Hand-over after my visit to a dealer in window-making machinery. He sells to small and middling workshops that make aluminium windows and façades. They still drill and rout lock pockets, slots and drain holes by hand or on copy routers, and every new profile costs them a template. He wants a twin-spindle CNC mill for aluminium profiles, and expects to sell 150 a year.

**What it must do**
- Take bars up to 200 mm wide and 100 mm high, with up to 40 kg resting on the machine.
- Work the top and both long sides of a bar in one clamping.
- Reach 1,200 mm of bar, from its squared end, with either cutter.
- Let bars longer than the machine stick out at one end at least, whichever side is being worked.
- Place holes within 0.3 mm.
- Make rapid moves of 40 m/min along the bar and 12 m/min in the other directions.
- Drive each cutter with 4.5 kW at 15,000 rpm or more. The workshops own ER32 collets, for shanks up to 20 mm.

**Where it stands**
- In use, with its control panel, it may take up 3.2 m in length, 1.9 m in depth and 2.5 m in height.
- It must weigh less than 1,200 kg, for the dealer's forklift.
- Supply is 380 V, three-phase, 50 Hz, fused at 32 A, and shop air at 0.5 to 0.6 MPa.
- Chips and coolant mist get everywhere. Chips must come out at the front, because the back often faces a wall.

**Safety**
- If current or air fails, nothing may drop, swing or let go of the bar.

**Price**
It is a middle-priced machine: well above a copy router, well below a machining centre. Workshops will forgo automatic tool change, but not accuracy or easy repair. Processes and suppliers are open.

**Design reasoning**

**1. What the cut and the bar ask for**
- A 4.5 kW spindle at 18,000 rpm gives 2.4 N m. On a 20 mm cutter that is 2.4 / 0.010 = 240 N, a light cut. Stiffness matters more than strength.
- The bar weighs 400 N.
- The cutters stand 138 mm apart, so they share 138 mm less than the head's travel. A travel of 1,500 mm leaves 1,362 mm.

**2. The bar lies still and the head travels**
- A moving table 1,448 mm long with 1,500 mm of travel would sweep 2,948 mm. That nearly fills the 3.2 m before any control panel is added, and a long bar would sweep the aisle too.
- So a saddle runs on a raised rear beam. A ram on it reaches forward over the bar, and carries the vertical slide.

**3. The bar turns, not the spindle**
- A spindle is 368 mm long from collet nut to fan cover. Laid flat on both sides of a 200 mm bar, it needs 2 × 368 + 200 = 936 mm of depth, plus cutters.
- Turning the table by 90° each way needs only 400 mm of Y travel.
- The tilting axis lies 80 mm under the bar. The bearing units have a radius of 72.5 mm, so a long bar passes over them. An axis through the bar would put the bearings in its way.
- The right-hand bearing stands on a narrow pedestal, so an overhanging bar can swing there.

**4. Air swings the table, a bolt holds it**
- Only three angles are needed, so a three-position air cylinder drives a rack and pinion. It gives 0.5 × π/4 × (80² − 25²) × 0.9 × 0.05 = 102 N m. A bar with its centre 130 mm from the axis needs 400 × 0.13 = 52 N m.
- Its 0.2 mm of tooth play at a radius of 50 mm would become 0.7 mm at the top of the bar, 180 mm out. That breaks the 0.3 mm limit.
- A ground 14.98 mm bolt therefore locks the table through two 15 mm bushes, 145 mm from the axis. Their play is 0.04 mm at nominal size, and up to 0.11 mm with the F7 bores of drill bushes. That becomes 0.05 to 0.13 mm at the bar.

**5. Two clamps that slide along the table**
- Each 50 mm cylinder pushes with 0.5 × π/4 × 50² × 0.9 = 884 N after friction, or 980 N without it. With the jaws underneath, the pair still presses the bar on its fences with 1,768 − 400 = 1,368 N.
- The jaw has 50 mm of stroke, and its carriage is pinned every 40 mm. No bar width up to 250 mm is missed.

**6. A welded bed, milled afterwards**
- The beam is a 355.6 × 101.6 × 6.35 mm box on three columns. Under a 2,000 N head it sags about 0.01 mm between columns 829 mm apart. Without the middle column it would sag eight times as much.
- Bed, ram and table are welded from S235 tube, bar and laser-cut plate, then stress-relieved. Seats for rails, screws and bearings are milled last. At 150 a year this avoids patterns and keeps the bed hollow and light.
- The space under the beam becomes the electrical cabinet.

**7. A drive for each axis**
- **X:** a 32 × 20 ball screw 1,640 mm long, fixed at one end and supported at the other, may turn at 15.1 × 10⁷ × 28 / 1,640² = 1,570 rpm, 80% of its whirling speed, or 31 m/min. That is too slow. A rack with a 53.05 mm pinion, a 10:1 reducer and a 750 W servo reaches 50 m/min. It gives 2.4 × 10 × 0.9 / 0.0265 = 814 N, or about 4 m/s² for an estimated 195 kg.
- **Y and Z:** 20 × 10 ball screws reach 15 m/min at 1,500 rpm. Each gives 2.4 × 2π × 0.9 / 0.010 = 1,357 N. The loaded Z slide weighs about 470 N.
- Size 25 rails guide X and Y, and size 20 rails guide Z.

**8. Choosing a cutter**
- Each spindle rides on its own 100 mm air slide, and is pushed down on a locked stop screw. A second servo axis would add a screw, motor and drive for a move between two fixed heights.
- Steel ribs on both edges of the 18 mm aluminium Z plate stiffen it where the spindles hang below its guides.

**9. Processes for the other parts**
- Covers, guards, doors and trays are laser-cut and bent sheet.
- Clamp bases, fences, jaw carriages, motor brackets and spindle carriers are milled from 6061. Shafts, bolt and feet are turned.
- The pendant's four identical corners are moulded in glass-filled nylon, 600 a year.
- Bought parts include spindles, servos, reducer, rails, screws, bearings, cylinders, valves, support-arm joints, cable chains and controls.

**10. Cables, chips and loss of supply**
- Chains with bend radii of 100, 100 and 75 mm feed saddle, ram and slide. The tightest case is an 11.5 mm spindle cable at 75 mm, or 6.5 diameters. The cable is rated for six.
- Chutes lead chips to two trays that pull out at the front. A sheet ridge covers the cross tube between the trays.
- The Z motor's 3.2 N m brake holds about 2,000 N on the screw. Check valves hold the cylinders, the clamp valve is bistable, and the index bolt's straight shank cannot be pushed out by load.

**Assembly, in order**
1. Weld, relieve, paint and mill the bed, then fit its feet.
2. Fit X rails, rack and buffers.
3. Hang the table, then fit bearings, index bolt, tilt drive and clamps.
4. Fit the saddle and X drive, and set the mesh with the jack screw.
5. Slide in the ram, then fit its screw, the Z slide and the spindles.
6. Fit head covers, chains and cabinet.
7. Fit guards and pendant. The left panel goes on after the pendant, and slides off past its arm for service.

**Check against the brief**
- **Bar size:** met. Clamps open to 250 mm. With the bar on its side, the cutter's centre reaches 120 mm up from its base.
- **40 kg:** tilt torque is met for the bar; the table's own imbalance is to be tested.
- **Three sides in one clamping:** missed near the clamps, and met away from them. On the jaw side, the raised spindle beside the cutter can meet a clamp up to about 250 mm away, so that clamp has to be moved first. The select slides need a longer stroke, to lift that spindle over the clamps; its length has to be worked out. It counts twice in height, in the lifted spindle and in the longer cylinder above it, so whether the 0.3 m still free are enough must be checked. The coolant nozzle hangs from the Z slide, and has to clear the clamps too.
- **Reach of either cutter:** met on the top of the bar, 1,321 mm from the end stop. On its sides, the first 200 mm beside the stop are to be tested, because the stop's flag and the tilt drive's cover stand close to the spindles there. With the fence side up they are missed while the flag is open, as it then stands 211 mm above the worked face; the control must close it there, which leaves 25 mm.
- **Overhang:** met for room at the right end for all three sides, and at both ends when level; what overhang the clamps can carry has to be worked out. On the left a level bar clears the tilt drive's cover by only 3 mm, and its screw heads by less, so a sagging end may touch, and long bars belong on the right.
- **0.3 mm:** to be tested. There are no linear scales, so the X rack's errors count in full. Tooth and reducer play and the bolt's 0.13 mm add to them; the sum has to be worked out before release.
- **Rapid moves:** met by the drives' speeds, 50 and 15 m/min against 40 and 12.
- **Spindles:** met, 4.5 kW, 18,000 rpm, ER32.
- **Space:** met before the guards are added: about 2.75 m in length with the saddle at its right end and the pendant out, 1.88 m in depth, and 2.2 m in height over the Z chain at the top of its travel. With an arm that swung fully forward, the pendant could take the depth to about 2.3 m. So the wall joint stops the arm when it is straight out, and the swivel turns the pendant by only 60° each way. The pendant's handle then reaches at most 170 mm in front of the front guard's bend, and the ram's cover 1,705 mm behind it, which makes 1,875 mm.
- **Mass:** estimated at 850 to 925 kg without the guards, which leaves less than 275 kg for them. To be weighed.
- **Supply:** not shown. Rated load takes 2 × 13 + 4.5 = 30.5 A, plus about 1 A on one phase for the 24 V supply, by the drives' output ratings. Their mains currents have to be asked of the makers. A servo's short peak of 13.5 A would pass 32 A with both spindles fully loaded, but they work in turn.
- **Chips at the front:** met for what falls inside the bed, except on a strip about 40 mm wide in the middle of the front chute. The flat top of the middle cross tube, 102 mm wide, would hold chips between the trays, so the ridge on it sheds them to both sides at 45°. But the ridge's front end is open, and its peak stands 20 mm above the chute's edge, so chips that slide down there get under it and stay. A sheet end must close it.
- **Chips and mist elsewhere:** not shown. The cabinet is sealed and filtered, but the X rails and rack lie open, and need covers.
- **Easy repair:** missed against a wall, as cabinet doors, isolator and air valve are at the back. They must move, or the dealer be asked for room there.
- **Loss of current or air:** missed when a hose tears. The check valves sit on the valve islands, so a torn hose still lets go: they must move to the ports of the cylinders and of the end stop's vane actuator. Their room among the hoses and moving parts, and their pilot lines, have to be worked out. Loss of current or of the shop's air is provided for, to be tested.
- **Price:** not costed; this is due before release. The corner's mould is a large outlay for 600 parts a year.

**Trade-offs I accept**
- Tools are changed by hand, and the Z guides are greased by hand.

**Open points**

These changes are still to be made, and hold up release. The model doesn't have any of them yet:
- **Guards:** the machine is open above the 1,058 mm front guard, so it needs its own risk assessment and interlocked, impact-resistant guards all round, locked until everything stands still. Their size, mass and openings for long bars have to be worked out.
- **From the check above:** check valves, select stroke, coolant nozzle, the ridge's front end, the flag's control, rail covers and access to the cabinet.
- **Drill thrust:** above about 700 N it lifts a spindle off its stop: 565 N of air plus some 13 kg of spindle and carrier. The largest drill's thrust has to be worked out, and a wider select cylinder fitted if it is more.

design.py (build123d, millimetres) builds the pieces and their assembly, and ends with product, the parts list, where each made piece names the folder of its shop programs. Its other words: bodies: what moves as one, the first standing still; joins: how the copies of a body hold; joints: a tree, each at 0 in the pose drawn; stops: copies that meet at the end of a range; couples: gears, screws, belts and cables; cables: drawn only; order: each copy with the way it comes from, and how far; show: about six seconds of the product at work; carries: the load of its use; yearly: how many are made in a year; spec: the ratings, loads, sizes and flows of such a product; drives: what moves each axis; tools: tool points with their payload; unit: two parts of one bought reducer or screw. Part 1 of 7:

FILE: design.py
"""Twin-spindle CNC mill for aluminium profiles: travelling head, tilting clamp table, short bed."""

import math
from contextlib import contextmanager
from functools import cache

from build123d import *


def grid(pitch_u, pitch_v, *centres):
    """The four corners of a rectangle about each centre."""
    return [(u + a * pitch_u / 2, v + b * pitch_v / 2) for u, v in centres or [(0, 0)] for a in (-1, 1) for b in (-1, 1)]


def row(count, pitch, middle=0):
    return [middle + (k - (count - 1) / 2) * pitch for k in range(count)]


def both(*points):
    """Each point and its mirror image across the first coordinate."""
    return [(side * u, v) for side in (-1, 1) for u, v in points]


def moved(points, du, dv):
    return [(u + du, v + dv) for u, v in points]


def polar(radius, angles):
    return [(radius * math.cos(math.radians(a)), radius * math.sin(math.radians(a))) for a in angles]


# ---------------------------------------------------------------- stock and standards
THIN, SHEET, STOUT = 1.52, 1.9, 3.04  # sheet gauges
PLATE_10, PLATE_13, PLATE_16, PLATE_19, PLATE_25 = 9.53, 12.7, 15.88, 19.05, 25.4
SKIM = 0.5  # what is milled off a plate to give a seat
CLEAR = {3: 3.4, 4: 4.5, 5: 5.5, 6: 6.6, 8: 9, 10: 11, 12: 13.5, 14: 16}  # ISO 273 clearance holes
SINK = {4: (8, 5), 5: (10, 7), 6: (11, 7), 8: (14, 9), 10: (18, 11)}  # counterbores: diameter, depth
PITCH = {3: 0.5, 4: 0.7, 5: 0.8, 6: 1, 8: 1.25, 10: 1.5, 12: 1.75, 14: 2, 24: 3}
CAP_HEAD = {3: (5.5, 2.5), 4: (7, 3), 5: (8.5, 4), 6: (10, 5), 8: (13, 6), 10: (16, 8), 12: (18, 10), 14: (21, 12)}  # ISO 4762: head, key
BUTTON_HEAD = {3: (5.7, 1.65, 2), 4: (7.6, 2.2, 2.5), 5: (9.5, 2.75, 3), 6: (10.5, 3.3, 4)}  # ISO 7380: head, height, key
CLINCH = {3: (4.2, 6.3, 1.5), 4: (5.4, 7.9, 2), 5: (6.4, 8.7, 2)}  # self-clinching nuts: hole, body, height
RUN = 0.05  # radial play inside bought units
DOWEL, BIG_DOWEL = (6, 16), (8, 24)  # ISO 2338, in reamed holes
PILOT_PLAY, LEAD_IN = 0.05, 0.5  # of a bore that centres a unit

# profile rails: width, height, waist, screw, counterbore, its depth; their blocks: height, gap, flange, body, length, steel length, holes along and across, thread, its depth
RAIL = {25: (23, 22, 16.6, 6, 11, 9), 20: (20, 17.5, 14.6, 5, 9.5, 8.5)}
BLOCK = {25: (36, 5.5, 70, 46, 84, 58, 45, 57, 8, 14), 20: (30, 4.6, 44, 44, 77.5, 50.5, 36, 32, 5, 6)}
RAIL_PITCH = 60
BLOCK_25, BLOCK_20 = BLOCK[25][0], BLOCK[20][0]
BLOCK_FLANGE = 14
BLOCK_ALONG, BLOCK_ACROSS = BLOCK[25][6:8]

# ---------------------------------------------------------------- travels, and where the axes stand
X_TRAVEL, Y_TRAVEL, Z_TRAVEL = 1500, 400, 400
OVERRUN = 5  # from each limit switch on to the rubber stop
X_SLOWDOWN = 45  # so far before the rubber stop a switch holds the X drive to 150 mm/s
HEAD_X, TOOL_Y, NOSE_Z = -20, 495, 1250  # between the spindles, at the lower face of their bodies
TABLE_Y, TABLE_Z = 430, 854  # tilting axis; it lies under the work, so that a long bar passes over the bearings
Y_BACK = TABLE_Y + Y_TRAVEL / 2 - TOOL_Y
Z_UP = 130
SELECT_STROKE = 100

# ---------------------------------------------------------------- bed
BED_HALF = 880
TUBE, TUBE_WALL = 101.6, 4.76
BASE_Z = 150
BASE_TOP = BASE_Z + TUBE
BEAM_W, BEAM_WALL, BEAM_FRONT, BEAM_TOP = 355.6, 6.35, 812, 1212
BEAM_Y, BEAM_BACK = BEAM_FRONT + BEAM_W / 2, BEAM_FRONT + BEAM_W
FRONT_TUBE_Y, REAR_TUBE_Y = 300, BEAM_BACK - TUBE / 2
CROSS_L = REAR_TUBE_Y - FRONT_TUBE_Y - TUBE
COLUMN_X = BED_HALF - TUBE / 2
COLUMN_H = BEAM_TOP - TUBE - BASE_TOP
BULKHEAD_X = BED_HALF - TUBE  # outer face of the plates that carry the table
BULKHEAD_IN = BULKHEAD_X - PLATE_13
BULKHEAD_TAIL = 836  # so far back they lie on the columns' sides
TIE, TIE_WALL, TIE_Y = 50.8, 3.175, 810  # tube under the wall and over the chip trays
TIE_L = BULKHEAD_IN - TUBE / 2
BAY_W = BULKHEAD_X - TUBE / 2
BAY_X = TUBE / 2 + BAY_W / 2
SEAT_W, SEAT_H = 44.45, 16  # milled bar under a rail
WALL_TOP = BEAM_TOP + SEAT_H
WALL_Y, WALL_STEP = BEAM_FRONT - SHEET, 741
WALL_PORT = (-720, 660)  # sealed way from the cabinet to the table and the pendant
PORT_D = 44
SIDE_HOLES = [(y, z) for y in (-120, 120) for z in (100, 750)]  # in a column's sides, from its foot
DOOR_HOLE_X, DOOR_HOLE_Z, TRAY_HOLE_Z, REGULATOR_HOLE_Z = 30, (50, 240, 540), (700, 830), 400  # in its back
FOOT_X, FOOT_D, FOOT_RIM, FOOT_NECK, FOOT_CONE, FOOT_H = 850, 100, 8, 38, 60, 78
FOOT_STUD, FOOT_STUD_L, FOOT_STUD_Z, FOOT_SCREW, FOOT_SCREW_Z, FOOT_TURN = 24, 150, 42, 6, 69, 200
FOOT_PAD = (60, 80)
FEET = both((FOOT_X, FRONT_TUBE_Y), (FOOT_X, REAR_TUBE_Y))

# ---------------------------------------------------------------- guards
GUARD_HALF, GUARD_LIP, GUARD_HEEL = 900, 45, 30
GUARD_TOP, GUARD_CREASE, GUARD_FOOT = (36, 1058), (0, 643), (243, 126)
GUARD_LINE = [(GUARD_TOP[0] + GUARD_LIP, GUARD_TOP[1]), GUARD_TOP, GUARD_CREASE, GUARD_FOOT, (GUARD_FOOT[0] + GUARD_HEEL, GUARD_FOOT[1])]
CHEEK_WAIST = 55
HOOK_AT, HOOK_HOLE = (56, 1022), 8  # the air gun hangs here


def guard_y(z, behind=0):
    """A place so far behind the guard's outer face, measured square to it."""
    (y0, z0), (y1, z1) = GUARD_CREASE, GUARD_TOP if z > GUARD_CREASE[1] else GUARD_FOOT
    slope = (y1 - y0) / (z1 - z0)
    return y0 + slope * (z - z0) + behind * math.hypot(1, slope)


RIB_Z, RIB_W = (440, 890), 65
RIB_HOLES = [(guard_y(z, 42), z) for z in (480, 700, 850)]
PANEL_FOOT = [(25, 645), (270, 130), (BEAM_BACK, 130), (BEAM_BACK, WALL_TOP), (WALL_Y, WALL_TOP)]
RIGHT_PANEL_TOP = [(WALL_Y, 760), (450, 730), (200, 695), (30, 690)]
ROOF_Z = TABLE_Z + 75  # over the tilt drive, and under the work
LEFT_PANEL_TOP = [(WALL_Y, ROOF_Z), (32, ROOF_Z)]
BEAM_WINDOW = (210, 56, BEAM_Y, 1188)
RIGHT_STAYS, LEFT_STAYS, STAY_D = [(130, 560), (620, 650)], [(130, 560), (740, 830), (90, 870)], 15.875
HOSE_AT, HOSE_D = (540, 480), 8
CHUTE_LINE = [(WALL_Y, 590), (WALL_Y, 550), (650, 390)]
FRONT_CHUTE_LINE = [(106, 430), (390, 280), (390, 255)]  # from the guard over the front tube
CHIP_TRAY, CHIP_TRAY_Y, CHIP_TRAY_Z = (770, 460, 55), 605, 68  # they hang under the bed and pull out to the front
RUNNER_L, RUNNER_W, RUNNER_PLAY = CHIP_TRAY[1], 28, 0.5
RUNNER_LIP, RUNNER_LIP_PLAY = (12.7, 6.35), 2  # keeps a drawn tray from tipping
CHIP_RIDGE_L, CHIP_RIDGE_Y, CHIP_RIDGE_LAP = 386, 587, 30  # from the front chute to the ties; it laps the cross tube's sides
TRAY_PULL = [(0, 6), (0, 32), (-32, 32), (-32, 17)]  # from the foot of a tray's front wall; fingers on it pass well under the guard
ROOF_Y, ROOF_LIP = (30, WALL_Y - 1), 20  # it reaches from the guard to the wall
ROOF_HOLES = row(2, 340, TABLE_Y) + row(2, 620, TABLE_Y)

# ---------------------------------------------------------------- X axis
X_RAIL_L, X_RAIL_SPAN, X_BLOCK_PITCH = 2 * BED_HALF, 280, 150
SADDLE_Y, SADDLE_Z = 990, WALL_TOP + BLOCK_25 - SKIM
SADDLE_X, SADDLE_DEPTH = (-210, 285), (-185, 225)
X_BLOCKS = grid(X_BLOCK_PITCH, X_RAIL_SPAN)
X_BLOCK_HOLES = grid(BLOCK_ALONG, BLOCK_ACROSS, *X_BLOCKS)
X_RACK, X_RACK_L, X_RACK_Z, X_RACK_MODULE = 24, 1640, 1180, 2  # helical, 19.53 degrees
X_RACK_HOLES = row(14, 120)
RACK_SEAT_W, RACK_SEAT_H = 31.75, 12
X_PINION_D, X_PINION_W, X_PINION_Y = 53.05, 26, 191  # 25 teeth, 166.7 a turn
X_PINION_Z = X_RACK_Z - X_RACK / 2 + X_RACK_MODULE - X_PINION_D / 2 - 0.3 - SADDLE_Z
DRIVE_PLATE_HALF, DRIVE_PLATE_Z = 90, (-178.5, 23)
DRIVE_PLATE_HOLES = both((24, PLATE_19 / 2), (75, PLATE_19 / 2))
DRIVE_PLATE_BACK = SADDLE_DEPTH[1] + PLATE_16
REDUCER_L, REDUCER_FLANGE, REDUCER_PILOT, REDUCER_SHAFT, REDUCER_RATIO = 110, 90, 80, 20, 10  # planetary, size 80
REDUCER_HOLES = polar(50, range(45, 360, 90))
REDUCER_REACH = DRIVE_PLATE_BACK - X_PINION_Y
PINION_WASHER, TILT_WASHER = (28, 3), (45, 3)
JACK_HOLES, JACK_SCREW = both((8, 0)), (0, -22)  # from the middle of the drive plate's top
STRIKER, STRIKER_HOLES = (60, 38.1, 47.625), both((15, 0))
BUFFER_D, BUFFER_L, BUFFER_Z, X_LUG = 25, 20, 15, (63.5, 60, 28.575)
X_LUG_X = X_TRAVEL / 2 + OVERRUN + STRIKER[0] / 2 + BUFFER_L
SENSOR, SENSOR_SINK, SENSOR_HOLES = (36, 18, 21), 6, both((6, 0))  # inductive block switch
X_LIMIT_AT, Y_SENSOR = X_LUG_X - X_TRAVEL / 2, (42, 85)
X_SENSORS = both((X_LIMIT_AT, 0), (X_LIMIT_AT + X_SLOWDOWN - OVERRUN, 0))  # limit and slow-down switches, which the buffer lugs trip
SENSOR_BOX, SENSOR_BOX_AT, SENSOR_BOX_HOLES, SENSOR_SOCKETS = (30, 130, 18), (165, -20), [(0, y) for y in row(2, 114)], row(5, 20)
OIL_BLOCK, OIL_BLOCK_AT, OIL_BLOCK_HOLES = (75, 40, 40), (243, 130), both((28, 0))
OIL_OUTLETS = [(y, 5) for y in row(3, 12)]
PINION_GUARD_L, PINION_GUARD_Z, PINION_GUARD_HOLES = 42, (-167, -102), [(PLATE_16 / 2, z) for z in (-112, -145)]

# ---------------------------------------------------------------- ball screw drive, the same on Y and Z
SCREW_D, SCREW_LEAD, SCREW_AXIS = 20, 10, 28  # the axis stands so far from the supports' seat
NUT_D, NUT_L, NUT_FLANGE, NUT_FLANGE_T, NUT_FLATS = 36, 50, 58, 10, 44  # DIN 69051 nut
NUT_HOLES = polar(23.5, range(45, 360, 90))
PAD_D, PAD_L = 36, 10  # rubber rings that end the travel
SCREW_L = Y_TRAVEL + NUT_L + 2 * (PAD_L + OVERRUN)
JOURNAL, JOURNAL_L, DRIVE_END, DRIVE_END_L = 15, 40, 12, 20
SUPPORT_W, SUPPORT_H, SUPPORT_LUG, FIXED_L, FLOATING_L = 70, 48, 32, 27, 20  # BK15 and BF15
FIXED_HOLES, FLOATING_HOLES = both((27, 6), (27, 21)), both((27, FLOATING_L / 2))
COUPLING_D, COUPLING_L, COUPLING_AT, COUPLING_SCREWS = 40, 50, 42, ((9, 5.5, 14), (41, 9, 10))  # a set screw's place, flat and length
BRACKET_SIDE, BRACKET_T, BRACKET_AT, BRACKET_FOOT = 90, 14, 90, (19, 26, 48)  # motor bracket; a foot's width, height, length
BRACKET_HOLES = both((36, -36), (36, -12))
DRIVE_SEAT_W, DRIVE_SEAT_LAP, DRIVE_SEAT_R = BRACKET_SIDE + 2, 3, 9  # supports and bracket stand on seats that are milled with those of the rails
COUPLING_GUARD_GAP, COUPLING_GUARD_Z, COUPLING_GUARD_HOLES = 2.5, (-58, -1), both((33, -24))
SERVO, SERVO_PILOT, SERVO_SHAFT, SERVO_SHAFT_L, SERVO_FLANGE_T = 80, 70, 19, 35, 10  # 750 W, flange 80, bolt circle 90
SERVO_L, BRAKE_SERVO_L = 135, 165
SERVO_HOLES = polar(45, range(45, 360, 90))
HOUSING_L = NUT_L - NUT_FLANGE_T
Z_HOUSING_HALF, Z_HOUSING_HOLES = 34, grid(54, 24, (0, -HOUSING_L / 2))
Y_HOUSING_HALF, Y_HOUSING_FOOT, Y_HOUSING_HOLES = 29.5, (104, 12), grid(44, 88, (0, -HOUSING_L / 2))
HOUSING_TOP = 23

# ---------------------------------------------------------------- Z slide and spindles, from the spindle axis backward
SPINDLE_PITCH, SPINDLE_W, SPINDLE_D, SPINDLE_H, FAN_COVER_H = 138, 93, 96, 240, 48
SPINDLE_FOOT_W, SPINDLE_FOOT_T = 122, 10
SPINDLE_HOLES = both(*[(53.5, z) for z in row(4, 34, 81)])
SPINDLE_NOSE = [(46, 0), (46, -8), (40, -10), (40, -27), (36, -31)]
SPINDLE_SHAFT, COLLET_NUT_D, COLLET_NUT_Z = 34, 42, (-80, -52)  # ER32 with a slim nut
TERMINAL_BOX, RATING_PLATE = (62, 26, 112, 200), (60, 68, 102)
CARRIER_T, CARRIER_H, Z_PLATE_T = 15, 308, 18
CARRIER_Y = SPINDLE_D / 2
Z_PLATE_Y = CARRIER_Y + CARRIER_T + BLOCK_25
Z_PLATE_BACK = Z_PLATE_Y + Z_PLATE_T
Z_PLATE_HALF, Z_PLATE_Z = 114, (5, 557)
Z_EAR_X, Z_EAR_Z = -130, (46, 512)  # two ears take the mist block and the chain post; the left rib stands between them
Z_RIB = [(97, 60), (125, 60), (165, 260), (165, 400), (135, 500), (90, 500), (68, 400), (68, 260), (97, 130)]  # steel, on both edges; deepest at the lower blocks
Z_RIB_HOLES = [(Z_PLATE_Y + Z_PLATE_T / 2, z) for z in row(8, 58, 283)]
SELECT_RAIL_L, SELECT_RAIL_Z, SELECT_BLOCK_Z = 320, 165, (150, 270)
CARRIER_HOLES = grid(BLOCK_ACROSS, BLOCK_ALONG, *[(0, z) for z in SELECT_BLOCK_Z])
STOP_BAR, STOP_BAR_HOLES = (64, 25.4, 25.4), both((7.5, Z_PLATE_Z[0] + 12.7))  # between the rails
STOP_SCREW, STOP_SCREW_X, STOP_Z = (10, 40), 21, 36  # a locked set screw's tip gives each spindle its working height
STOP_DOG, STOP_DOG_X, STOP_DOG_Z = (19.05, 31.75, 40), SPINDLE_PITCH / 2 - STOP_SCREW_X, STOP_Z + SELECT_STROKE  # on the carrier's back
STOP_DOG_HOLES = [(0, 11), (0, 29)]
MIST_BLOCK, MIST_BLOCK_AT, MIST_BLOCK_HOLES = (24, 32, 40), (-118, 6), both((7, 20))  # mixes air and coolant
MIST_INLETS, MIST_OUTLET, MIST_BORE = (-8.5, -24), -12.7, 3
NOZZLE_PATH = [(0, 0, -8), (-15, -3, -22), (-33, -30, -24), (-53, -72, -22), (-47, -90, -50), (0, -88, -92)]
SHELF_Z, SHELF_HALF, SHELF_FRONT = CARRIER_H + 20, 100, 26
SHELF_HOLES = [(x, SHELF_Z + PLATE_16 / 2) for x in row(3, 30)] + both((92, SHELF_Z + PLATE_16 / 2))
ROD_Y = CARRIER_Y + CARRIER_T / 2
Z_RAIL_SPAN, Z_BLOCK_Z = 120, (372, 522)
Z_BLOCKS = both(*[(Z_RAIL_SPAN / 2, z) for z in Z_BLOCK_Z])
Z_BLOCK_HOLES = grid(BLOCK[20][7], BLOCK[20][6], *Z_BLOCKS)
POST, POST_AT = (38.1, 101.6), (-110, 570)  # carries the chain's moving end over the cylinders
POST_HOLES = both((11, -34))

# air cylinders: side, length, hole pitch, screw, its counterbore's depth, bore, rod, stroke
CYLINDER_CAP, PISTON_T = 14, 14
SELECT_CYLINDER = (54.5, 140, 38, 5, 32, 40, 12, SELECT_STROKE + 5)  # the stop screw ends the stroke
JAW_STROKE = 50
CLAMP_CYLINDER = (65.5, 95, 46.5, 6, 8, 50, 16, JAW_STROKE)
TILT_CYLINDER = (95, 350, 72, 10, 0, 80, 25, 160)
INDEX_STROKE = 20
INDEX_CYLINDER = (47, 55, 32.5, 5, 7, 32, 12, INDEX_STROKE)
TILT_MID_PORTS, AIR_PORT_DEPTH = (-165, -185), 6

# ---------------------------------------------------------------- ram, from the foot of the column's front face
RISER, RISER_H, Z_RAIL_L = 25.4, 25, 640
COLUMN_FACE = Z_PLATE_BACK + BLOCK_20 + RISER_H
RAM_Y, RAM_Z = TOOL_Y + COLUMN_FACE, SADDLE_Z + PLATE_19 + BLOCK_25 - 2 * SKIM
RAM_HALF, RAM_L, RAM_RIM = 97, 853, 45
RAM_OUT = RAM_HALF + PLATE_13
UPRIGHT_H, UPRIGHT_HALF = 630, 73
GUSSET_H, GUSSET_TOP, GUSSET_FOOT = 310, 162, 555
GUSSET_WINDOW = [(125, 50, 12), (480, 50, 8), (310, 165, 12), (125, 165, 12)]  # behind the vents
GUSSET_COVER_END, GUSSET_COVER_HOLES, GUSSET_PORT, CONDUIT_PORT = 400, (45, 135), (0, 90), (75, 60)
GUSSET_SLOPE = Pos(0, GUSSET_TOP, 0) * Rot(-math.degrees(math.atan2(GUSSET_H - RAM_RIM, GUSSET_FOOT - GUSSET_TOP)), 0, 0)  # from the top of the sides
GUSSET_SLOPE_HOLES = row(4, 80, 150)  # screwed down along both sides, the cover closes the ram to a box that doesn't twist
Z_RAIL_Z = UPRIGHT_H - Z_RAIL_L / 2
Z_DOG, Z_DOG_AT = (13, 45, 12), (103, RAM_Z + Z_RAIL_Z - NOSE_Z - Z_UP + Z_TRAVEL / 2)  # on the Z plate: flats, length, stud
Z_SENSOR_Z, Z_SENSOR_Y = row(2, Z_TRAVEL + Z_DOG[0]), -14  # from the riser's middle
Y_RAIL_L, Y_RAIL_Y, Y_RAIL_SPAN = 820, 430, 150
Y_BLOCKS = both((Y_RAIL_SPAN / 2, -115), (Y_RAIL_SPAN / 2, 175))  # on the saddle
Y_BLOCK_HOLES = grid(BLOCK_ACROSS, BLOCK_ALONG, *Y_BLOCKS)
Y_BLOCK_DOWELS = [(x + math.copysign((BLOCK[25][2] + DOWEL[0]) / 2, x), y + v) for x, y in Y_BLOCKS for v in row(2, 40)]  # each block is pushed against two
Y_RAIL_DOWELS = [((Y_RAIL_SPAN - RAIL[25][0] - DOWEL[0]) / 2, y) for y in row(3, 370, Y_RAIL_Y)]  # datum of the right rail; the left one is tightened last, as the ram is run through
Y_SEAT_W = 36
Y_SHOULDER, Z_SHOULDER = 648, UPRIGHT_H - BRACKET_AT  # where each screw seats on its fixed support
Y_NUT = -PAD_L - OVERRUN - NUT_FLANGE_T - (Y_TRAVEL - Y_BACK)  # each nut's flange seat, from that shoulder
Z_NUT = -PAD_L - OVERRUN - NUT_FLANGE_T - Z_UP
Y_NUT_ON_SADDLE = RAM_Y + Y_SHOULDER + Y_NUT - SADDLE_Y
Z_NUT_ON_PLATE = RAM_Z + Z_SHOULDER + Z_NUT - NOSE_Z
Y_AXIS_Z, Z_AXIS_Y = PLATE_19 - SKIM + SCREW_AXIS, SKIM - SCREW_AXIS  # of the two screws
Y_HOUSING_DROP = Y_AXIS_Z + BLOCK_25 - 2 * SKIM
Z_HOUSING_REACH = BLOCK_20 + RISER_H + Z_AXIS_Y
RAM_SLOT_HALF = 31
Y_DOGS = [(Y_SENSOR[0], y) for y in row(2, Y_TRAVEL + CAP_HEAD[10][0], SADDLE_Y + Y_SENSOR[1] - COLUMN_FACE - TABLE_Y)]  # screw heads that trip the Y switch
RAM_COVER_Y, RAM_COVER_Z, RAM_COVER_ROOF = (120, 898), (8, 172), 378
RAM_COVER_OUT = RAM_OUT + SHEET
STRIP_Y, STRIP_Z, STRIP_HOLES = (120, 850), (4, 40), [(y, 24) for y in row(4, 181, 519)]
VENTS, VENT = [(y, z) for y in row(10, 36, 312) for z in (66, 128)], (42, 9, 60)  # slots: length, width, slant
RAM_PORT = (650, 105)  # where the chain's cables enter
TANK_Y, TANK_D, TANK_Z, TANK_EAR, TANK_EAR_Z = (563, 750), 96, (42, 195), 58, 153
TANK_HOLES = both((TANK_EAR, TANK_EAR_Z))
ISLAND, ISLAND_PITCH, ISLAND_PORTS = (70, 38), 13, (18, 31)  # valve island: width, height; the heights of a valve's two outlets
RAM_VALVES, BED_VALVES = (row(count + 2, ISLAND_PITCH) for count in (4, 5))  # plug, valves and air inlet
RAM_ISLAND_HOLES, BED_ISLAND_HOLES = (both((blocks[-1] + 0.5, -15)) for blocks in (RAM_VALVES, BED_VALVES))
RAM_ISLAND_AT, BED_ISLAND_AT = (58, 470), (770, 440)
ROOF_PORT = (RAM_ISLAND_AT[0], RAM_ISLAND_AT[1] + 75)  # leads and hoses of the valves
THROTTLE, THROTTLE_AT, THROTTLE_PORT, THROTTLE_HOLES = (18, 32, 48), (40, 42), 14, [(0, z) for z in row(2, 38)]  # sets the mist's air, on the ram's right side

# head cover
COVER_HALF, COVER_FACE_HALF = 138, 108
COVER_FRONT, COVER_FACET, COVER_BACK = -277, -245, -7
COVER_BOTTOM, COVER_TAIL, COVER_BROW, COVER_TOP, HOOD_KNEE, HOOD_BACK = 90, 55, 494, 655, -177, -78
HOOD_SLOPE = (COVER_TOP - COVER_BROW) / (HOOD_KNEE - COVER_FRONT)
HOOD_NOTCH = (-71, -164)
STIRRUP_Z, STIRRUP_H, STIRRUP_LEG, STIRRUP_HOLES = (366, 582), 96, -62, grid(24, 30)  # the cover's two brackets
COVER_HOLES = [(-50, z + 27) for z in STIRRUP_Z]
CLIP_Z, CLIP_Y, CLIP_HOLE_Y, CLIP_FOOT = (222, 412, 580), -52, -74, 3.6
CONDUIT_D, CONDUIT_X = 18, COVER_HALF + 14

# cable chains: width, height, bend radius, link pitch
X_CHAIN, Y_CHAIN, Z_CHAIN = (90, 35, 100, 50), (90, 28, 100, 36), (55, 28, 75, 36)
LEADS = {  # what runs to the head: diameter, then lane and layer in the X chain and in the Y chain; both bend at over eight diameters
    "spindle 1": (11.5, (-32, -5), (-32, 0)), "spindle 2": (11.5, (-19, -5), (-19, 0)), "limits": (6, (-19, 6), None), "signals": (7, (-8, 6), (-8, -4)),
    "z": (11, (-6, -5), (3, 0)), "ram earth": (4, (1, 6), (-8, 4)), "y": (11, (7, -5), (15, 0)), "saddle earth": (4, (13, 6), None),
    "x": (11, (20, -5), None), "air": (8, (32, -5), (26, 0)),
}
TRAY_LEADS = dict(zip(LEADS, row(len(LEADS), 15)))  # where each leaves the cabinet
WALL_LEADS = dict(zip(("bus", "drives", "stop", "valves", "air"), zip((8, 6, 6, 9.5, 8), polar(12, range(90, 450, 72)))))
CHAIN_WALL, CHAIN_END, CHAIN_HOLES = 3, 40, both((8, 0))
CHAIN_GAP, CHAIN_REACH = 7, 30  # the moving end's bracket: its seat stands off the chain, and its screws lie beyond the last link
X_CHAIN_LOOP = 455
X_CHAIN_RUNS, Y_CHAIN_RUNS, Z_CHAIN_RUNS = (X_CHAIN_LOOP + CHAIN_END / 2, X_CHAIN_LOOP - HEAD_X - CHAIN_REACH), (115, 160), (180, 172)  # fixed, moving
X_CHAIN_Y = SADDLE_Y + SADDLE_DEPTH[1] + PLATE_16 / 2
TRAY_Z = SADDLE_Z + DRIVE_PLATE_Z[0] - CHAIN_GAP - 2 * X_CHAIN[2] - X_CHAIN[1]
TRAY_HALF, TRAY_W, TRAY_LIP, TRAY_PORT = 865, 120, 30, (-170, TRAY_Z + 35)
TRAY_LAP = 20  # its back reaches past the beam's round corner and lies on a bead of sealant, so that the cabinet is shut
Y_CHAIN_X, Y_CHAIN_END = -170, 170  # on the saddle
Z_CHAIN_X, Z_CHAIN_LOOP = -102.5, 728  # on the ram
Z_CHAIN_HOLES = moved(CHAIN_HOLES, Z_CHAIN_X, Z_CHAIN_LOOP - Z_CHAIN_RUNS[0] + CHAIN_END / 2)
Y_CHAIN_ARM_Y = SADDLE_Y + Y_CHAIN_END - Y_CHAIN_RUNS[0] + Y_CHAIN_RUNS[1] + CHAIN_REACH - RAM_Y
Y_CHAIN_ARM_Z = SADDLE_Z + PLATE_19 + 2 * Y_CHAIN[2] + Y_CHAIN[1] + CHAIN_GAP + STOUT - RAM_Z
Y_CHAIN_ARM_LEG = 66
Y_CHAIN_ARM_HOLES = [(y, Y_CHAIN_ARM_Z - Y_CHAIN_ARM_LEG + 11) for y in row(2, 22, Y_CHAIN_ARM_Y)]
Z_CHAIN_FRONT = PLATE_19 - 2 * Z_CHAIN[2] + CHAIN_GAP  # seat of the moving end's bracket
POST_L = Z_PLATE_Y - COLUMN_FACE - Z_CHAIN_FRONT

# ---------------------------------------------------------------- table, from its axis
TABLE_HALF, TABLE_RAIL_L, TABLE_SEAT_L = 724, 1270, 1408
RAIL_STOP_D, RAIL_STOP_X = 20, 647
WORK_Z, REST, CLAMP_BASE_T = 80, (15.875, 250, 19.05), 24  # the bar lies on two rests of each clamp, and the jaw runs between them
CLAMP_Z = WORK_Z - REST[2]
TABLE_RAIL_Z = CLAMP_Z - CLAMP_BASE_T - BLOCK_25
TABLE_TUBE_Z = TABLE_RAIL_Z - SEAT_H - TUBE / 2
CHEEK_R, CHEEK_LOW = 62, -160
STUB, STUB_FLANGE, STUB_FLANGE_T, STUB_L, STUB_END = 40, 88, 12, 80, 35
STUB_HOLES, STUB_DOWELS = polar(33, range(45, 360, 90)), polar(33, (0, 180))
CHEEK_DOWELS = [point[::-1] for point in STUB_DOWELS]
STUB_X = TABLE_HALF + PLATE_19 + STUB_FLANGE_T
UCF_D, UCF_FLANGE_T, UCF_H, UCF_PILOT, UCF_PILOT_L, UCF_HOLES = 145, 9, 26, 100, 10, polar(60, range(45, 360, 90))  # UCFC208, with its spigot
UCF_RING, UCF_RING_Z, UCF_GRUB_Z, UCF_SEAT = 51.8, (-8, 41.2), 33.2, UCF_PILOT + 0.2
INDEX_R, INDEX_RIM, INDEX_BOLT, INDEX_BOLT_L, INDEX_NOSE = 145, 22, 14.98, 46, (3, 2)  # a bolt locks the table at -90, 0 and 90; its nose: length, taper
INDEX_BUSH, INDEX_BUSH_L, GUIDE_BUSH_L, BUSH_PRESS = (15, 22), 16, 28, 0.03  # DIN 179 drill bushes, n6 outside
INDEX_SEATS = polar(INDEX_R, (180, 270, 0))
GUIDE_D, GUIDE_T, GUIDE_NOSE, GUIDE_NOSE_L, GUIDE_PLAY = 80, 19, 36, 32, 2  # it is set with the table level, and then dowelled
GUIDE_HOLES, GUIDE_DOWELS = polar(31, (0, 180)), polar(31, (90, 270))
INDEX_ROD = 22.5
HOSE_ROD_D, HOSE_ROD_AT = 9.525, (-30, -146)  # carries the clamps' coiled hoses
TABLE_CLIPS, BULKHEAD_CLIP = [(x, 8) for x in row(4, 440)], (TABLE_Y, 630)
TILT_MODULE, TILT_TEETH, TILT_BACKLASH, TILT_PINION_W = 2.5, 40, 0.2, 32
JOURNAL_D, PINION_SEAT_D = STUB - 0.02, STUB_END - 0.05
TILT_R = TILT_MODULE * TILT_TEETH / 2
TILT_STROKE = TILT_R * math.pi / 2
KEY, KEY_DEPTH, KEY_ROOF = (25, 10, 8), 5, 20.8  # DIN 6885 A, on a shaft of 35
TILT_RACK_L, TILT_RACK_H, TILT_RACK_HOLES = 204, 31.75, [(y, -68) for y in row(3, 88)]
TILT_RAIL_L, TILT_RAIL_Z, TILT_BLOCK_Y, TILT_CYLINDER_Z = 380, -105, row(2, 100), -195
TILT_CYLINDER_Y = 15  # its front face
RACK_CARRIER_Z, RACK_CARRIER_LEG = (-145, -55), 40
RACK_CARRIER_HOLES = grid(BLOCK_ALONG, BLOCK_ACROSS, *[(y, TILT_RAIL_Z) for y in TILT_BLOCK_Y])
TILT_LINE = BLOCK_25 + PLATE_25 / 2  # cylinder, carrier and dampers lie so far outside the bulkhead
DAMPER, DAMPER_PITCH, DAMPER_L, DAMPER_OUT, DAMPER_Z = 14, 1.5, 70, 15, -70
DAMPER_LUG = [(TILT_LINE, 4), (TILT_LINE, 44), (-18, 44, 12), (-18, -16, 5), (11.5, -16), (11.5, 4, 3)]  # the rail's blocks pass under its root
DAMPER_Y = (-TILT_RACK_L / 2 - RACK_CARRIER_LEG - TILT_STROKE, TILT_RACK_L / 2 + TILT_STROKE)
BULKHEAD_FOOT = [(18, 645), (202, BASE_TOP), (FRONT_TUBE_Y + TUBE / 2 + 1, BASE_TOP), (FRONT_TUBE_Y + TUBE / 2 + 1, 200), (BULKHEAD_TAIL, 200), (BULKHEAD_TAIL, WALL_STEP - 1), (806, WALL_STEP - 1)]
LEFT_BULKHEAD_TOP = [(806, ROOF_Z), (42, ROOF_Z)]
SHOULDER_Z = 690  # the right bulkhead is a pedestal above this, so that a bar which overhangs it can be tilted
RIGHT_BULKHEAD_TOP = [(700, SHOULDER_Z), (TABLE_Y + UCF_D / 2, SHOULDER_Z, 20), (TABLE_Y + UCF_D / 2, TABLE_Z), (TABLE_Y - UCF_D / 2, TABLE_Z), (TABLE_Y - UCF_D / 2, SHOULDER_Z, 20),
                      (160, SHOULDER_Z, 20), (110, RIB_Z[1]), (39, RIB_Z[1])]
BULKHEAD_WINDOW = [(340, 320, 40), (730, 320, 40), (730, 590, 40), (240, 590, 30)]
BRACE_L, BRACE_TIP, BRACE_HEEL, BRACE_Z = 305, 20, 30, TABLE_Z + 10  # from the left column to the bearing; it takes the cut along the table
BRACE_FOOT = (2 * BEAM_WALL, TUBE - 2 * BEAM_WALL)  # the flat of the column's face, outward from the bulkhead
BRACE_NOTCH, BRACE_BEAD = 10, 8  # in the rear wall: where it begins, and the room for the welds

# clamps and end stop
CLAMP_X, CLAMP_W, CLAMP_Y = (55, 205), 108, (-325, 142)
FENCE_Y, FENCE_T, FENCE_H = 100, 31.75, 145
FENCE_HOLES = both((38, FENCE_Y + PLATE_10 + FENCE_T / 2))
FENCE_DOWELS, BLOCK_DOWELS = both((22, FENCE_HOLES[0][1])), both((20, (BLOCK[25][2] + DOWEL[0]) / 2))  # they put both fences in one line with the rail
REST_X, REST_HOLES = 45.5, [(0, y) for y in (-20, 20 - REST[1])]  # from the fence
FACING_H, FACING_HOLES = 135, grid(84, 90, (0, 70))
CLAMP_OPENING, CARRIAGE_TRAVEL, CARRIAGE_SET = 250, 200, 80  # the jaw carriage stands so far from its widest
JAW_D, JAW_T, JAW_ROD = 44, 20, 19  # pad, and the rod's length outside its cylinder
JAW_FACING = (40, 20, 2)  # a rubber ring that grips an oily bar
CARRIAGE_W, CARRIAGE_H, CARRIAGE_FOOT, CARRIAGE_T, CARRIAGE_L, JAW_Z = 70, 73, 10, 15, 130, 44
CARRIAGE_Y = FENCE_Y - CLAMP_OPENING - JAW_FACING[2] - JAW_T - JAW_ROD  # the cylinder's seat, at the widest
SLOT_W, TONGUE = 12, (-74, -34, CLAMP_BASE_T / 2 + 0.1)  # from that seat
TONGUE_L, TONGUE_Y = TONGUE[1] - TONGUE[0], (TONGUE[0] + TONGUE[1]) / 2
SLOT_BAR, SLOT_BAR_HOLES = (19.05, 9.525), [(0, y) for y in row(2, 20, TONGUE_Y)]  # holds the carriage down
INDEX_D, INDEX_GRIP, INDEX_TIP, INDEX_AT, INDEX_PITCH = 8, 30, 8, (24, -118), 40  # the pin that takes the jaw's force; the pitch is less than the stroke
INDEX_HOLE = INDEX_D + 0.1
LOCK, LOCK_Y, LOCK_Z, LOCK_HOLES = (76.2, 31.75, 80), -73, CLAMP_Z - 92, both((28, 7))
LOCK_CLIP = (10, -62)
LEVER_STUD = 40
FLAG_X, FLAG_PIVOT = -640, (105, CLAMP_Z - 25)
FLAG_EDGE = [(-20, -20, 18), (20, -20, 18), (20, 206, 3), (-146, 206, 3), (-146, 30, 3), (-20, 30, 8)]
FLAG_PIN, FLAG_PIN_IN, FLAG_PIN_ARM = (8, 32), 12, 44  # it lands on a buffer at each end of the swing, so that the vane never strikes
FLAG_PIN_AT, FLAG_BUFFER, FLAG_BUFFERS = (-FLAG_PIN_ARM, FLAG_PIN_ARM), (20, 15), [(8, y) for y in row(2, 2 * FLAG_PIN_ARM)]
FLAG_LUG_TOP = FLAG_PIN_ARM - FLAG_PIN[0] / 2 - FLAG_BUFFER[1]
FLAG_LUG = [(TUBE / 2 - FLAG_PIVOT[0], -141), (-30, -141), (55, -6, 10), (55, FLAG_LUG_TOP), (TUBE / 2 - FLAG_PIVOT[0], FLAG_LUG_TOP)]  # from the pivot; it ends under the work
ACTUATOR_D, ACTUATOR_L, ACTUATOR_SHAFT, ACTUATOR_HOLES = 63, 42, 10, polar(25, (30, 150, 270))  # vane actuator
ACTUATOR_PORTS, ACTUATOR_LEAD = both((12, -ACTUATOR_L / 2)), (12, -8)
FLAG_BUSH = (20, 23, 15, 30, 1.5)  # takes the knock of a bar off the actuator: bore, outside, length, flange, its thickness
FLAG_GAP = FLAG_BUSH[4] + 0.1
SLEEVE_SEAT, SLEEVE_JOURNAL, SLEEVE_BORE, SLEEVE_L = FLAG_BUSH[0] + 0.05, FLAG_BUSH[0] - 0.03, ACTUATOR_SHAFT + 0.1, 31
FLAG_LUG_X = FLAG_X - PLATE_13 - FLAG_GAP - PLATE_19

# ---------------------------------------------------------------- cabinet
BACKPLATE_Y, BACKPLATE_Z, BACKPLATE_LIP = 840, (300, 1050), 52
BACKPLATE_PLAY = 0.5  # on each side, so that it slides in between the welded and painted columns; the screws spring its lips out
BACKPLATE_HALF = BAY_W / 2 - BACKPLATE_PLAY
UNIT_FOOT = 3
UPPER_ROW, LOWER_ROW = 675, 370  # both lie within the doors' openings
CABINET = {  # width, height, depth, and places as (x, z)
    "Inverter": (130, 230, 170, [(-555, UPPER_ROW), (-395, UPPER_ROW)]),
    "Braking resistor": (60, 215, 30, [(-265, UPPER_ROW)]),
    "Mains filter": (90, 200, 70, [(-150, UPPER_ROW)]),
    "Servo drive": (55, 170, 180, [(x, UPPER_ROW) for x in row(3, 100, 250)]),
    "Power supply": (97, 159, 40, [(520, UPPER_ROW)]),
    "Supply breaker": (36, 90, 75, [(-600, LOWER_ROW)]),
    "Servo breaker": (54, 90, 75, [(-550, LOWER_ROW)]),
    "Breaker": (54, 90, 75, [(-492, LOWER_ROW)]),
    "Contactor": (55, 90, 95, [(-432, LOWER_ROW), (-338, LOWER_ROW)]),
    "Terminal block": (160, 50, 45, [(-228, LOWER_ROW)]),
    "Safety relay": (45, 100, 110, [(528, LOWER_ROW)]),
    "Brake relay": (16, 80, 75, [(564, LOWER_ROW)]),
}
ON_RAIL = [name for name, (*_, places) in CABINET.items() if places[0][1] == LOWER_ROW]
DIN_RAIL = (35, 27, 7.5, 1)  # EN 60715: width, hat, depth, sheet
DIN_RAILS = {"Power rail": (520, -385, row(3, 250)), "Control rail": (120, 540, row(2, 100))}  # length, middle, screws
UNIT_EAR = 14
BOARD, BOARD_AT, BOARD_HOLES, STANDOFF = (200, 80, 1.6), (290, LOWER_ROW), [(x, y) for x in row(3, 95) for y in row(2, 70)], 10
BOARD_TERMINALS = {"supply": -82.5, "bus": -67, "ram": -49.5, "bed": -23.5, "head switches": 20, "bed switches": 60}  # along its upper edge
FRAME_HALF, FRAME_FOOT, FRAME_LIP = 865, 225, 22  # closes the back of the cabinet up to the chain tray; the doors hang on it
DOOR_W, DOOR_X, DOOR_Z, DOOR_LIP, DOOR_LAP, DOOR_SWING = 600, 360, (255, 830), 18, 15, 100
DOOR_H, DOOR_MIDDLE = DOOR_Z[1] - DOOR_Z[0], sum(DOOR_Z) / 2
SEAL_T, SEAL_W, SEAL_IN = 3, 9, 4
HINGE_H, HINGE_R, HINGE_LEAF, HINGE_OUT, HINGE_Z, HINGE_HOLES = 50, 6.5, (34, 5), 2, row(2, 400), [(24, z) for z in row(2, 30)]  # its axis lies so far outside the door's edge
LATCH_AT, LATCH_D, LATCH_BODY, LATCH_CAM, LATCH_SQUARE = 40, 22, 18, (40, 18, 3), 8  # quarter-turn lock, from the door's free edge
FAN, FAN_T, FAN_HOLES, FAN_HOLE, FILTER_T, FILTER_EAR = 120, 25, grid(105, 105), 114, 12, 3
FAN_Z, OUTLET_Z = -150, 190  # from a door's middle
ISOLATOR_AT, ISOLATOR_HOLES, GLAND_AT, AIR_PORTS = (-730, 760), grid(36, 36), (-740, 300), [(-700, 660), (-740, 660)]  # on the frame
COLUMN_PORT_D, COLUMN_PORTS = 25, [(y, 240) for y in row(8, 32, 30)]  # through the middle column, from bay to bay
LOOM_Z = BASE_TOP + COLUMN_PORTS[0][1]
AIR_PORT_D, TRAY_SLOT, GUSSET_SLOT, RAM_SLOT, ROOF_SLOT = 12.5, (170, 30), (170, PORT_D), (100, PORT_D), (90, 30)
GROMMET_WALL, GROMMET_LIP = 2, 1
EARTH_AT, DOOR_EARTH_AT = (100, 410), (230, -230)  # on each backplate, from the bed's middle; on each door, from its middle toward the hinges
FRAME_EARTH_AT = (-715, 420)  # on the door frame, which carries the isolator
SADDLE_EARTH_AT, RAM_EARTH_AT = (-60, -45), (-50, 590)  # on the drive plate, and on the ram's base
EARTH_STUD, EARTH_STUD_L, EARTH_LUG, EARTH_WASHER = 6, 12, (12, 0.8, 22), (11, 0.7)

# ---------------------------------------------------------------- pendant and its arm
ARM_PIVOT, ARM_Y, ARM_Z, POLE_X = -945, 125, 798, -1368
ARM_H, ARM_BORE = 60, (29, 44)  # 45 x 60 support arm profile
ARM_EDGE = [(18.5, 30), (21, 28), (22.5, 13), (21.3, 12)]
SOCKET_W, SOCKET_H, SOCKET_PLAY = 60, 80, 0.2
MOUNT_Z, MOUNT_TUBE, MOUNT_PLATE, MOUNT_HOLES = 710, 76.2, (120, 140), grid(90, 110)
MOUNT_L = TUBE - 10
MOUNT_FACE = BULKHEAD_X + MOUNT_L + PLATE_13
KNUCKLE_D, KNUCKLE_Z, KNUCKLE_SOCKET = 80, -48, (50, 117)
ELBOW_SEAT, ELBOW_X, ELBOW_Z = 40, 98, 120
COUPLING_Z, COUPLING_SEAT = (1196, 1268), 1250
KNUCKLE_SCREWS, ELBOW_SCREWS, POLE_SCREWS, COUPLING_SCREW = (68, 102), (58, 84), (70, 106), 26
SET_PITCH = 24
SPIGOT, SPIGOT_LUG, PENDANT_SWING = [(54, -16, 0), (60, -16, -11)], 10, 60  # inside both swivels
ARM_SWING = (-35, 0)  # its rear stop keeps the pendant out of the head's way, its front stop keeps the machine within its depth
SWIVEL_SCREW, ELBOW_CAP = (40, 13), (22, 30, 8)  # the friction ring's two set screws: reach, height; cap over the elbow's mouth
SWIVEL_H, SWIVEL_BACK, SWIVEL_FLANGE, SWIVEL_HOLES = 30, 18, 90, grid(60, 60)
PENDANT_LEAN, PENDANT_TURN = 10, 4
BOX_W, BOX_H, BOX_D, BEZEL, BEZEL_D, BOX_STEP, BOX_SIDE = 448, 392, 140, 45, 36, 8, 26
BOX_SEAT = 90  # the swivel's middle, from the front
PANEL_D, PANEL_LAP = 8, 5
FRAME_PORTS = [(44, 20), (128, 20)]  # screws in the rails' ends, as (depth, inward)
FRAME_WALL = 4
CORNER_WALL, CORNER_DRAFT, CORNER_FACET = 3, 0.6, 12  # moulded
BACK_SCREW_END, BACK_SCREW_IN = 40, 17  # from a rail's end, and from the frame's outside
SCREEN, SCREEN_Z, SCREEN_BODY, SCREEN_HOLES = (314, 202, 8), 229, (288, 178, 42), grid(302, 120)
USB_X, USB_SOCKET_L = 66, 20  # on the controller, and brought out to the back
BUTTON_X, BUTTON_Z, BUTTON_HOLE = row(4, 90), 78, 22.3  # IEC 60947-5-1 holes
BUTTON_BEZEL, BUTTON_H, MUSHROOM, MUSHROOM_RISE = 36, 20, 40, 46
HANDLE_L, HANDLE_OUT, HANDLE_BAR, HANDLE_DEPTH = 276, 90, 28, 22
HANDLE_HOLES = row(2, HANDLE_L - HANDLE_BAR)
GRIP_D, GRIP_L = 22.225, 298
LATCH_L, LATCH_T, LATCH_Z, LATCH_IN, LATCH_HOLES = 130, 12, 229, 31, row(2, 60)

# air gun
GUN_LEAN, GUN_NOZZLE, GUN_L, GUN_OUT, GUN_HOOK = 8, 72, 135, 8, 20
COIL_R = 21
COIL_PATH = [(940, 70, 752), (944, 100, 586), (958, 150, 410), (958, 230, 345), (962, 380, 340), (955, 480, 400), (945, 520, 455)]
COIL_OPEN, COIL_PITCH = 175, (25, 13)  # length of the stretched part; pitch there and where it hangs closed


# ================================================================ features
WAY = {"X": Vector(1, 0, 0), "Y": Vector(0, 1, 0), "Z": Vector(0, 0, 1)}
FACING = {"+Z": (0, 0, 0), "-Z": (180, 0, 0), "+X": (0, 90, 0), "-X": (0, -90, 0), "+Y": (-90, 0, 0), "-Y": (90, 0, 0)}
CUT = Mode.SUBTRACT


def spot(axis, point, at):
    """A point in space from its place along an axis and its other two coordinates, in order."""
    u, v = point
    return {"X": (at, u, v), "Y": (u, at, v), "Z": (u, v, at)}[axis]


def prism(axis, sketch, start, end, mode=Mode.ADD):
    """Extrudes a sketch along an axis."""
    plane = {"X": Plane.YZ.offset(start), "Y": Plane.XZ.offset(-start), "Z": Plane.XY.offset(start)}[axis]
    extrude(plane * sketch, amount=abs(end - start), dir=WAY[axis] * math.copysign(1, end - start), mode=mode)


def block(x, y, z, mode=Mode.ADD):
    """A box from its three spans; a single number is a width about the middle."""
    spans = [span if isinstance(span, tuple) else (-span / 2, span / 2) for span in (x, y, z)]
    with Locations(tuple(sum(span) / 2 for span in spans)):
        Box(*(abs(b - a) for a, b in spans), mode=mode)


def bosses(axis, points, d, start, end, mode=Mode.ADD):
    with Locations(*[spot(axis, point, (start + end) / 2) for point in points]):
        Cylinder(d / 2, abs(end - start), rotation=FACING["+" + axis], mode=mode)


def holes(axis, points, d, start, end):
    bosses(axis, points, d, start, end, CUT)


def sunk_holes(axis, points, size, start, end):
    """Clearance holes with a counterbore at the start, for cap screws."""
    holes(axis, points, CLEAR[size], start, end)
    holes(axis, points, SINK[size][0], start, start + math.copysign(SINK[size][1], end - start))


def pilot_bore(axis, point, d, start, end):
    """A locating bore with a lead-in at its start."""
    holes(axis, [point], d, start, end)
    with Locations(Location(spot(axis, point, start), FACING[("+" if end > start else "-") + axis])):
        Cone(d / 2 + LEAD_IN, d / 2, LEAD_IN, align=(Align.CENTER, Align.CENTER, Align.MIN), mode=CUT)


def outline(corners):
    """A polygon; a third number rounds that corner."""
    with BuildSketch() as sketch:
        Polygon(*[corner[:2] for corner in corners], align=None)
        for corner in corners:
            if len(corner) > 2:
                fillet(sketch.vertices().sort_by_distance((*corner[:2], 0))[0], corner[2])
    return sketch.sketch


def rounded(width, height, radius, *centres):
    with BuildSketch() as sketch:
        with Locations(*centres or [(0, 0)]):
            RectangleRounded(width, height, radius)
    return sketch.sketch


def slots(length, width, slant, *centres):
    with BuildSketch() as sketch:
        with Locations(*centres):
            SlotOverall(length, width, rotation=slant)
    return sketch.sketch


def hexagon(flats):
    with BuildSketch() as sketch:
        RegularPolygon(flats / 2, 6, major_radius=False)
    return sketch.sketch


def box_section(width, height, wall):
    with BuildSketch() as sketch:
        RectangleRounded(width, height, 2 * wall)
        RectangleRounded(width - 2 * wall, height - 2 * wall, wall, mode=CUT)
    return sketch.sketch

def beside(line, gap):
    """A polyline moved to its left."""
    points = [Vector(point) for point in line]
    lefts = [Vector(-(b - a).Y, (b - a).X).normalized() for a, b in zip(points, points[1:])]
    pairs = zip([lefts[0], *lefts], [*lefts, lefts[-1]])
    return [tuple(point + (m + n) * (gap / (1 + m.dot(n))))[:2] for point, (m, n) in zip(points, pairs)]


def folded(line, thickness):
    """Section of a bent sheet: one face follows the line, the metal lies to its left, and each bend has one thickness as inner radius."""
    turns = [(b[0] - a[0]) * (c[1] - b[1]) > (b[1] - a[1]) * (c[0] - b[0]) for a, b, c in zip(line, line[1:], line[2:])]
    sides = []
    for points, outer in ((line, True), (beside(line, thickness), False)):
        sides.append([points[0], *[(*point, thickness * (2 if left == outer else 1)) for point, left in zip(points[1:], turns)], points[-1]])
    return outline(sides[0] + sides[1][::-1])


def turned(profile, mode=Mode.ADD):
    """Revolves a profile of (radius, z) about Z."""
    revolve(Plane.XZ * outline(profile), Axis.Z, mode=mode)


def steps(sections, play=0, mode=Mode.ADD):
    """A stepped shaft on Z from (diameter, from, to), or with play the room that it runs in."""
    for d, start, end in sections:
        bosses("Z", [(0, 0)], d + 2 * play, start - play, end + play, mode)


def rail_holes(length, middle=0):
    return row(int((length - 16) // RAIL_PITCH) + 1, RAIL_PITCH, middle)


def sector(radii, span, half_angle, mode=Mode.ADD, middle=0):
    """Part of a ring about Z."""
    ring = Plane.XZ * outline([(r, z) for r, z in zip(radii + radii[::-1], (span[0], span[0], span[1], span[1]))])
    revolve(ring.rotate(Axis.Z, middle - half_angle), Axis.Z, 2 * half_angle, mode=mode)


MIDDLE = [(0, 0)]


# ================================================================ bed weldment
@cache
def make_base_tube():
    with BuildPart() as tube:
        prism("X", box_section(TUBE, TUBE, TUBE_WALL), -BED_HALF, BED_HALF)
        holes("Z", both((FOOT_X, 0)), FOOT_STUD + 1, -TUBE / 2, 0)
    return tube.part


@cache
def make_cross_tube():
    with BuildPart() as tube:
        prism("Y", box_section(TUBE, TUBE, TUBE_WALL), -CROSS_L / 2, CROSS_L / 2)
        holes("Z", MIDDLE, CLEAR[6], -TUBE / 2, 0)  # vent
    return tube.part


@cache
def make_tie():
    with BuildPart() as tube:
        prism("X", box_section(TIE, TIE, TIE_WALL), -TIE_L / 2, TIE_L / 2)
        holes("Z", MIDDLE, CLEAR[6], -TIE / 2, 0)  # vent
    return tube.part


@cache
def make_column():
    with BuildPart() as column:
        prism("Z", box_section(TUBE, BEAM_W, BEAM_WALL), 0, COLUMN_H)
        holes("X", SIDE_HOLES, 6, -TUBE / 2, TUBE / 2)
        holes("Y", both(*[(DOOR_HOLE_X, z) for z in (*DOOR_HOLE_Z, *TRAY_HOLE_Z, REGULATOR_HOLE_Z)]), 6, 0, BEAM_W / 2)
        holes("X", COLUMN_PORTS, COLUMN_PORT_D, -TUBE / 2, TUBE / 2)  # cable ways
    return column.part


@cache
def make_beam():
    with BuildPart() as beam:
        prism("X", box_section(BEAM_W, TUBE, BEAM_WALL), -BED_HALF, BED_HALF)
    return beam.part


def rail_seat(length, places):
    """A bar with a milled face and shoulder for a size 25 rail."""
    with BuildPart() as seat:
        block(length, SEAT_W, (0, PLATE_19))
        block(length, (-SEAT_W / 2, RAIL[25][0] / 2), (SEAT_H, PLATE_19), CUT)
        holes("Z", [(x, 0) for x in places], 6, 0, SEAT_H)
    return seat.part


@cache
def make_x_rail_seat():
    return rail_seat(X_RAIL_L, rail_holes(X_RAIL_L))


@cache
def make_rack_seat():
    with BuildPart() as seat:
        block(X_RACK_L, RACK_SEAT_W, (0, RACK_SEAT_H))
        holes("Z", [(x, 0) for x in X_RACK_HOLES], 6, 0, RACK_SEAT_H)
    return seat.part


@cache
def make_foot_pad():
    with BuildPart() as pad:
        prism("Z", rounded(*FOOT_PAD, 5), 0, PLATE_19)
        holes("Z", MIDDLE, FOOT_STUD, 0, PLATE_19)
    return pad.part


def about_axis(points):
    return [(y - TABLE_Y, z - TABLE_Z, *radius) for y, z, *radius in points]


def bulkhead(top):
    """Carries a table bearing; the origin is on the tilting axis."""
    prism("X", outline(about_axis(BULKHEAD_FOOT + top)), 0, PLATE_13)
    bosses("X", MIDDLE, UCF_D, 0, PLATE_13)
    prism("X", outline(about_axis(BULKHEAD_WINDOW)), 0, PLATE_13, CUT)
    holes("X", MIDDLE, UCF_SEAT, 0, PLATE_13)
    holes("X", UCF_HOLES, 12, 0, PLATE_13)
    holes("X", about_axis(RIB_HOLES), 8, 0, PLATE_13)


@cache
def make_bulkhead():
    top = ROOF_Z - TABLE_Z
    with BuildPart() as plate:
        bulkhead(LEFT_BULKHEAD_TOP)
        holes("X", about_axis([(ARM_Y, MOUNT_Z)]), PORT_D, 0, PLATE_13)
        holes("X", [(y, TILT_RAIL_Z) for y in rail_holes(TILT_RAIL_L)], 6, 0, PLATE_13)
        holes("X", about_axis([(BED_ISLAND_AT[0] - v, BED_ISLAND_AT[1] + u) for u, v in BED_ISLAND_HOLES]), 4, 0, PLATE_13)
        holes("X", about_axis([BULKHEAD_CLIP]), 3, PLATE_13, PLATE_13 - 8)
        holes("Z", [(PLATE_13 / 2, y - TABLE_Y) for y in ROOF_HOLES], 5, top, top - 12)
    return plate.part


@cache
def make_right_bulkhead():
    with BuildPart() as plate:
        bulkhead(RIGHT_BULKHEAD_TOP)
        holes("X", [(0, -INDEX_R)], GUIDE_NOSE + GUIDE_PLAY, 0, PLATE_13)
        holes("X", moved(GUIDE_HOLES, 0, -INDEX_R), 8, 0, PLATE_13)
        holes("X", moved(GUIDE_DOWELS, 0, -INDEX_R), BIG_DOWEL[0], 0, PLATE_13)
    return plate.part


@cache
def make_brace():
    """The origin is where the bulkhead's outer face meets the plane of the column's face."""
    inner, outer = BRACE_FOOT
    with BuildPart() as brace:
        prism("Z", outline([(0, -BRACE_L), (0, -inner), (-inner, 0), (-outer, 0), (-outer, -BRACE_HEEL), (-BRACE_TIP, -BRACE_L)]), 0, PLATE_13)
    return brace.part


@cache
def make_stay():
    with BuildPart() as stay:
        bosses("Z", MIDDLE, STAY_D, 0, TUBE)
        holes("Z", MIDDLE, 6, TUBE, TUBE - 14)
    return stay.part


@cache
def make_buffer_lug():
    with BuildPart() as lug:
        block((0, X_LUG[0]), X_LUG[1], (0, X_LUG[2]))
        holes("X", [(0, BUFFER_Z)], 6, 0, 22)
    return lug.part


@cache
def make_cylinder_lug():
    side, pitch, rod = TILT_CYLINDER[0] + 1, TILT_CYLINDER[2], TILT_CYLINDER[6]
    with BuildPart() as lug:
        block((-side / 2, TILT_LINE), (-PLATE_19, 0), side)
        prism("Y", slots(side + rod, rod + 5, 0, (2.5 - side / 2, 0)), -PLATE_19, 0, CUT)  # the rod comes in from the side
        holes("Y", grid(pitch, pitch), CLEAR[10], -PLATE_19, 0)
    return lug.part


@cache
def make_damper_lug():
    with BuildPart() as lug:
        prism("Y", outline(DAMPER_LUG), -PLATE_19 / 2, PLATE_19 / 2)
        holes("Y", MIDDLE, DAMPER, -PLATE_19, PLATE_19)
    return lug.part


@cache
def make_arm_stub():
    with BuildPart() as tube:
        prism("X", box_section(MOUNT_TUBE, MOUNT_TUBE, TUBE_WALL), -MOUNT_L, 0)
    return tube.part


@cache
def make_arm_flange():
    with BuildPart() as flange:
        prism("X", rounded(*MOUNT_PLATE, 8), 0, PLATE_13)
        holes("X", MIDDLE, PORT_D, 0, PLATE_13)
        holes("X", MOUNT_HOLES, 8, 0, PLATE_13)
    return flange.part
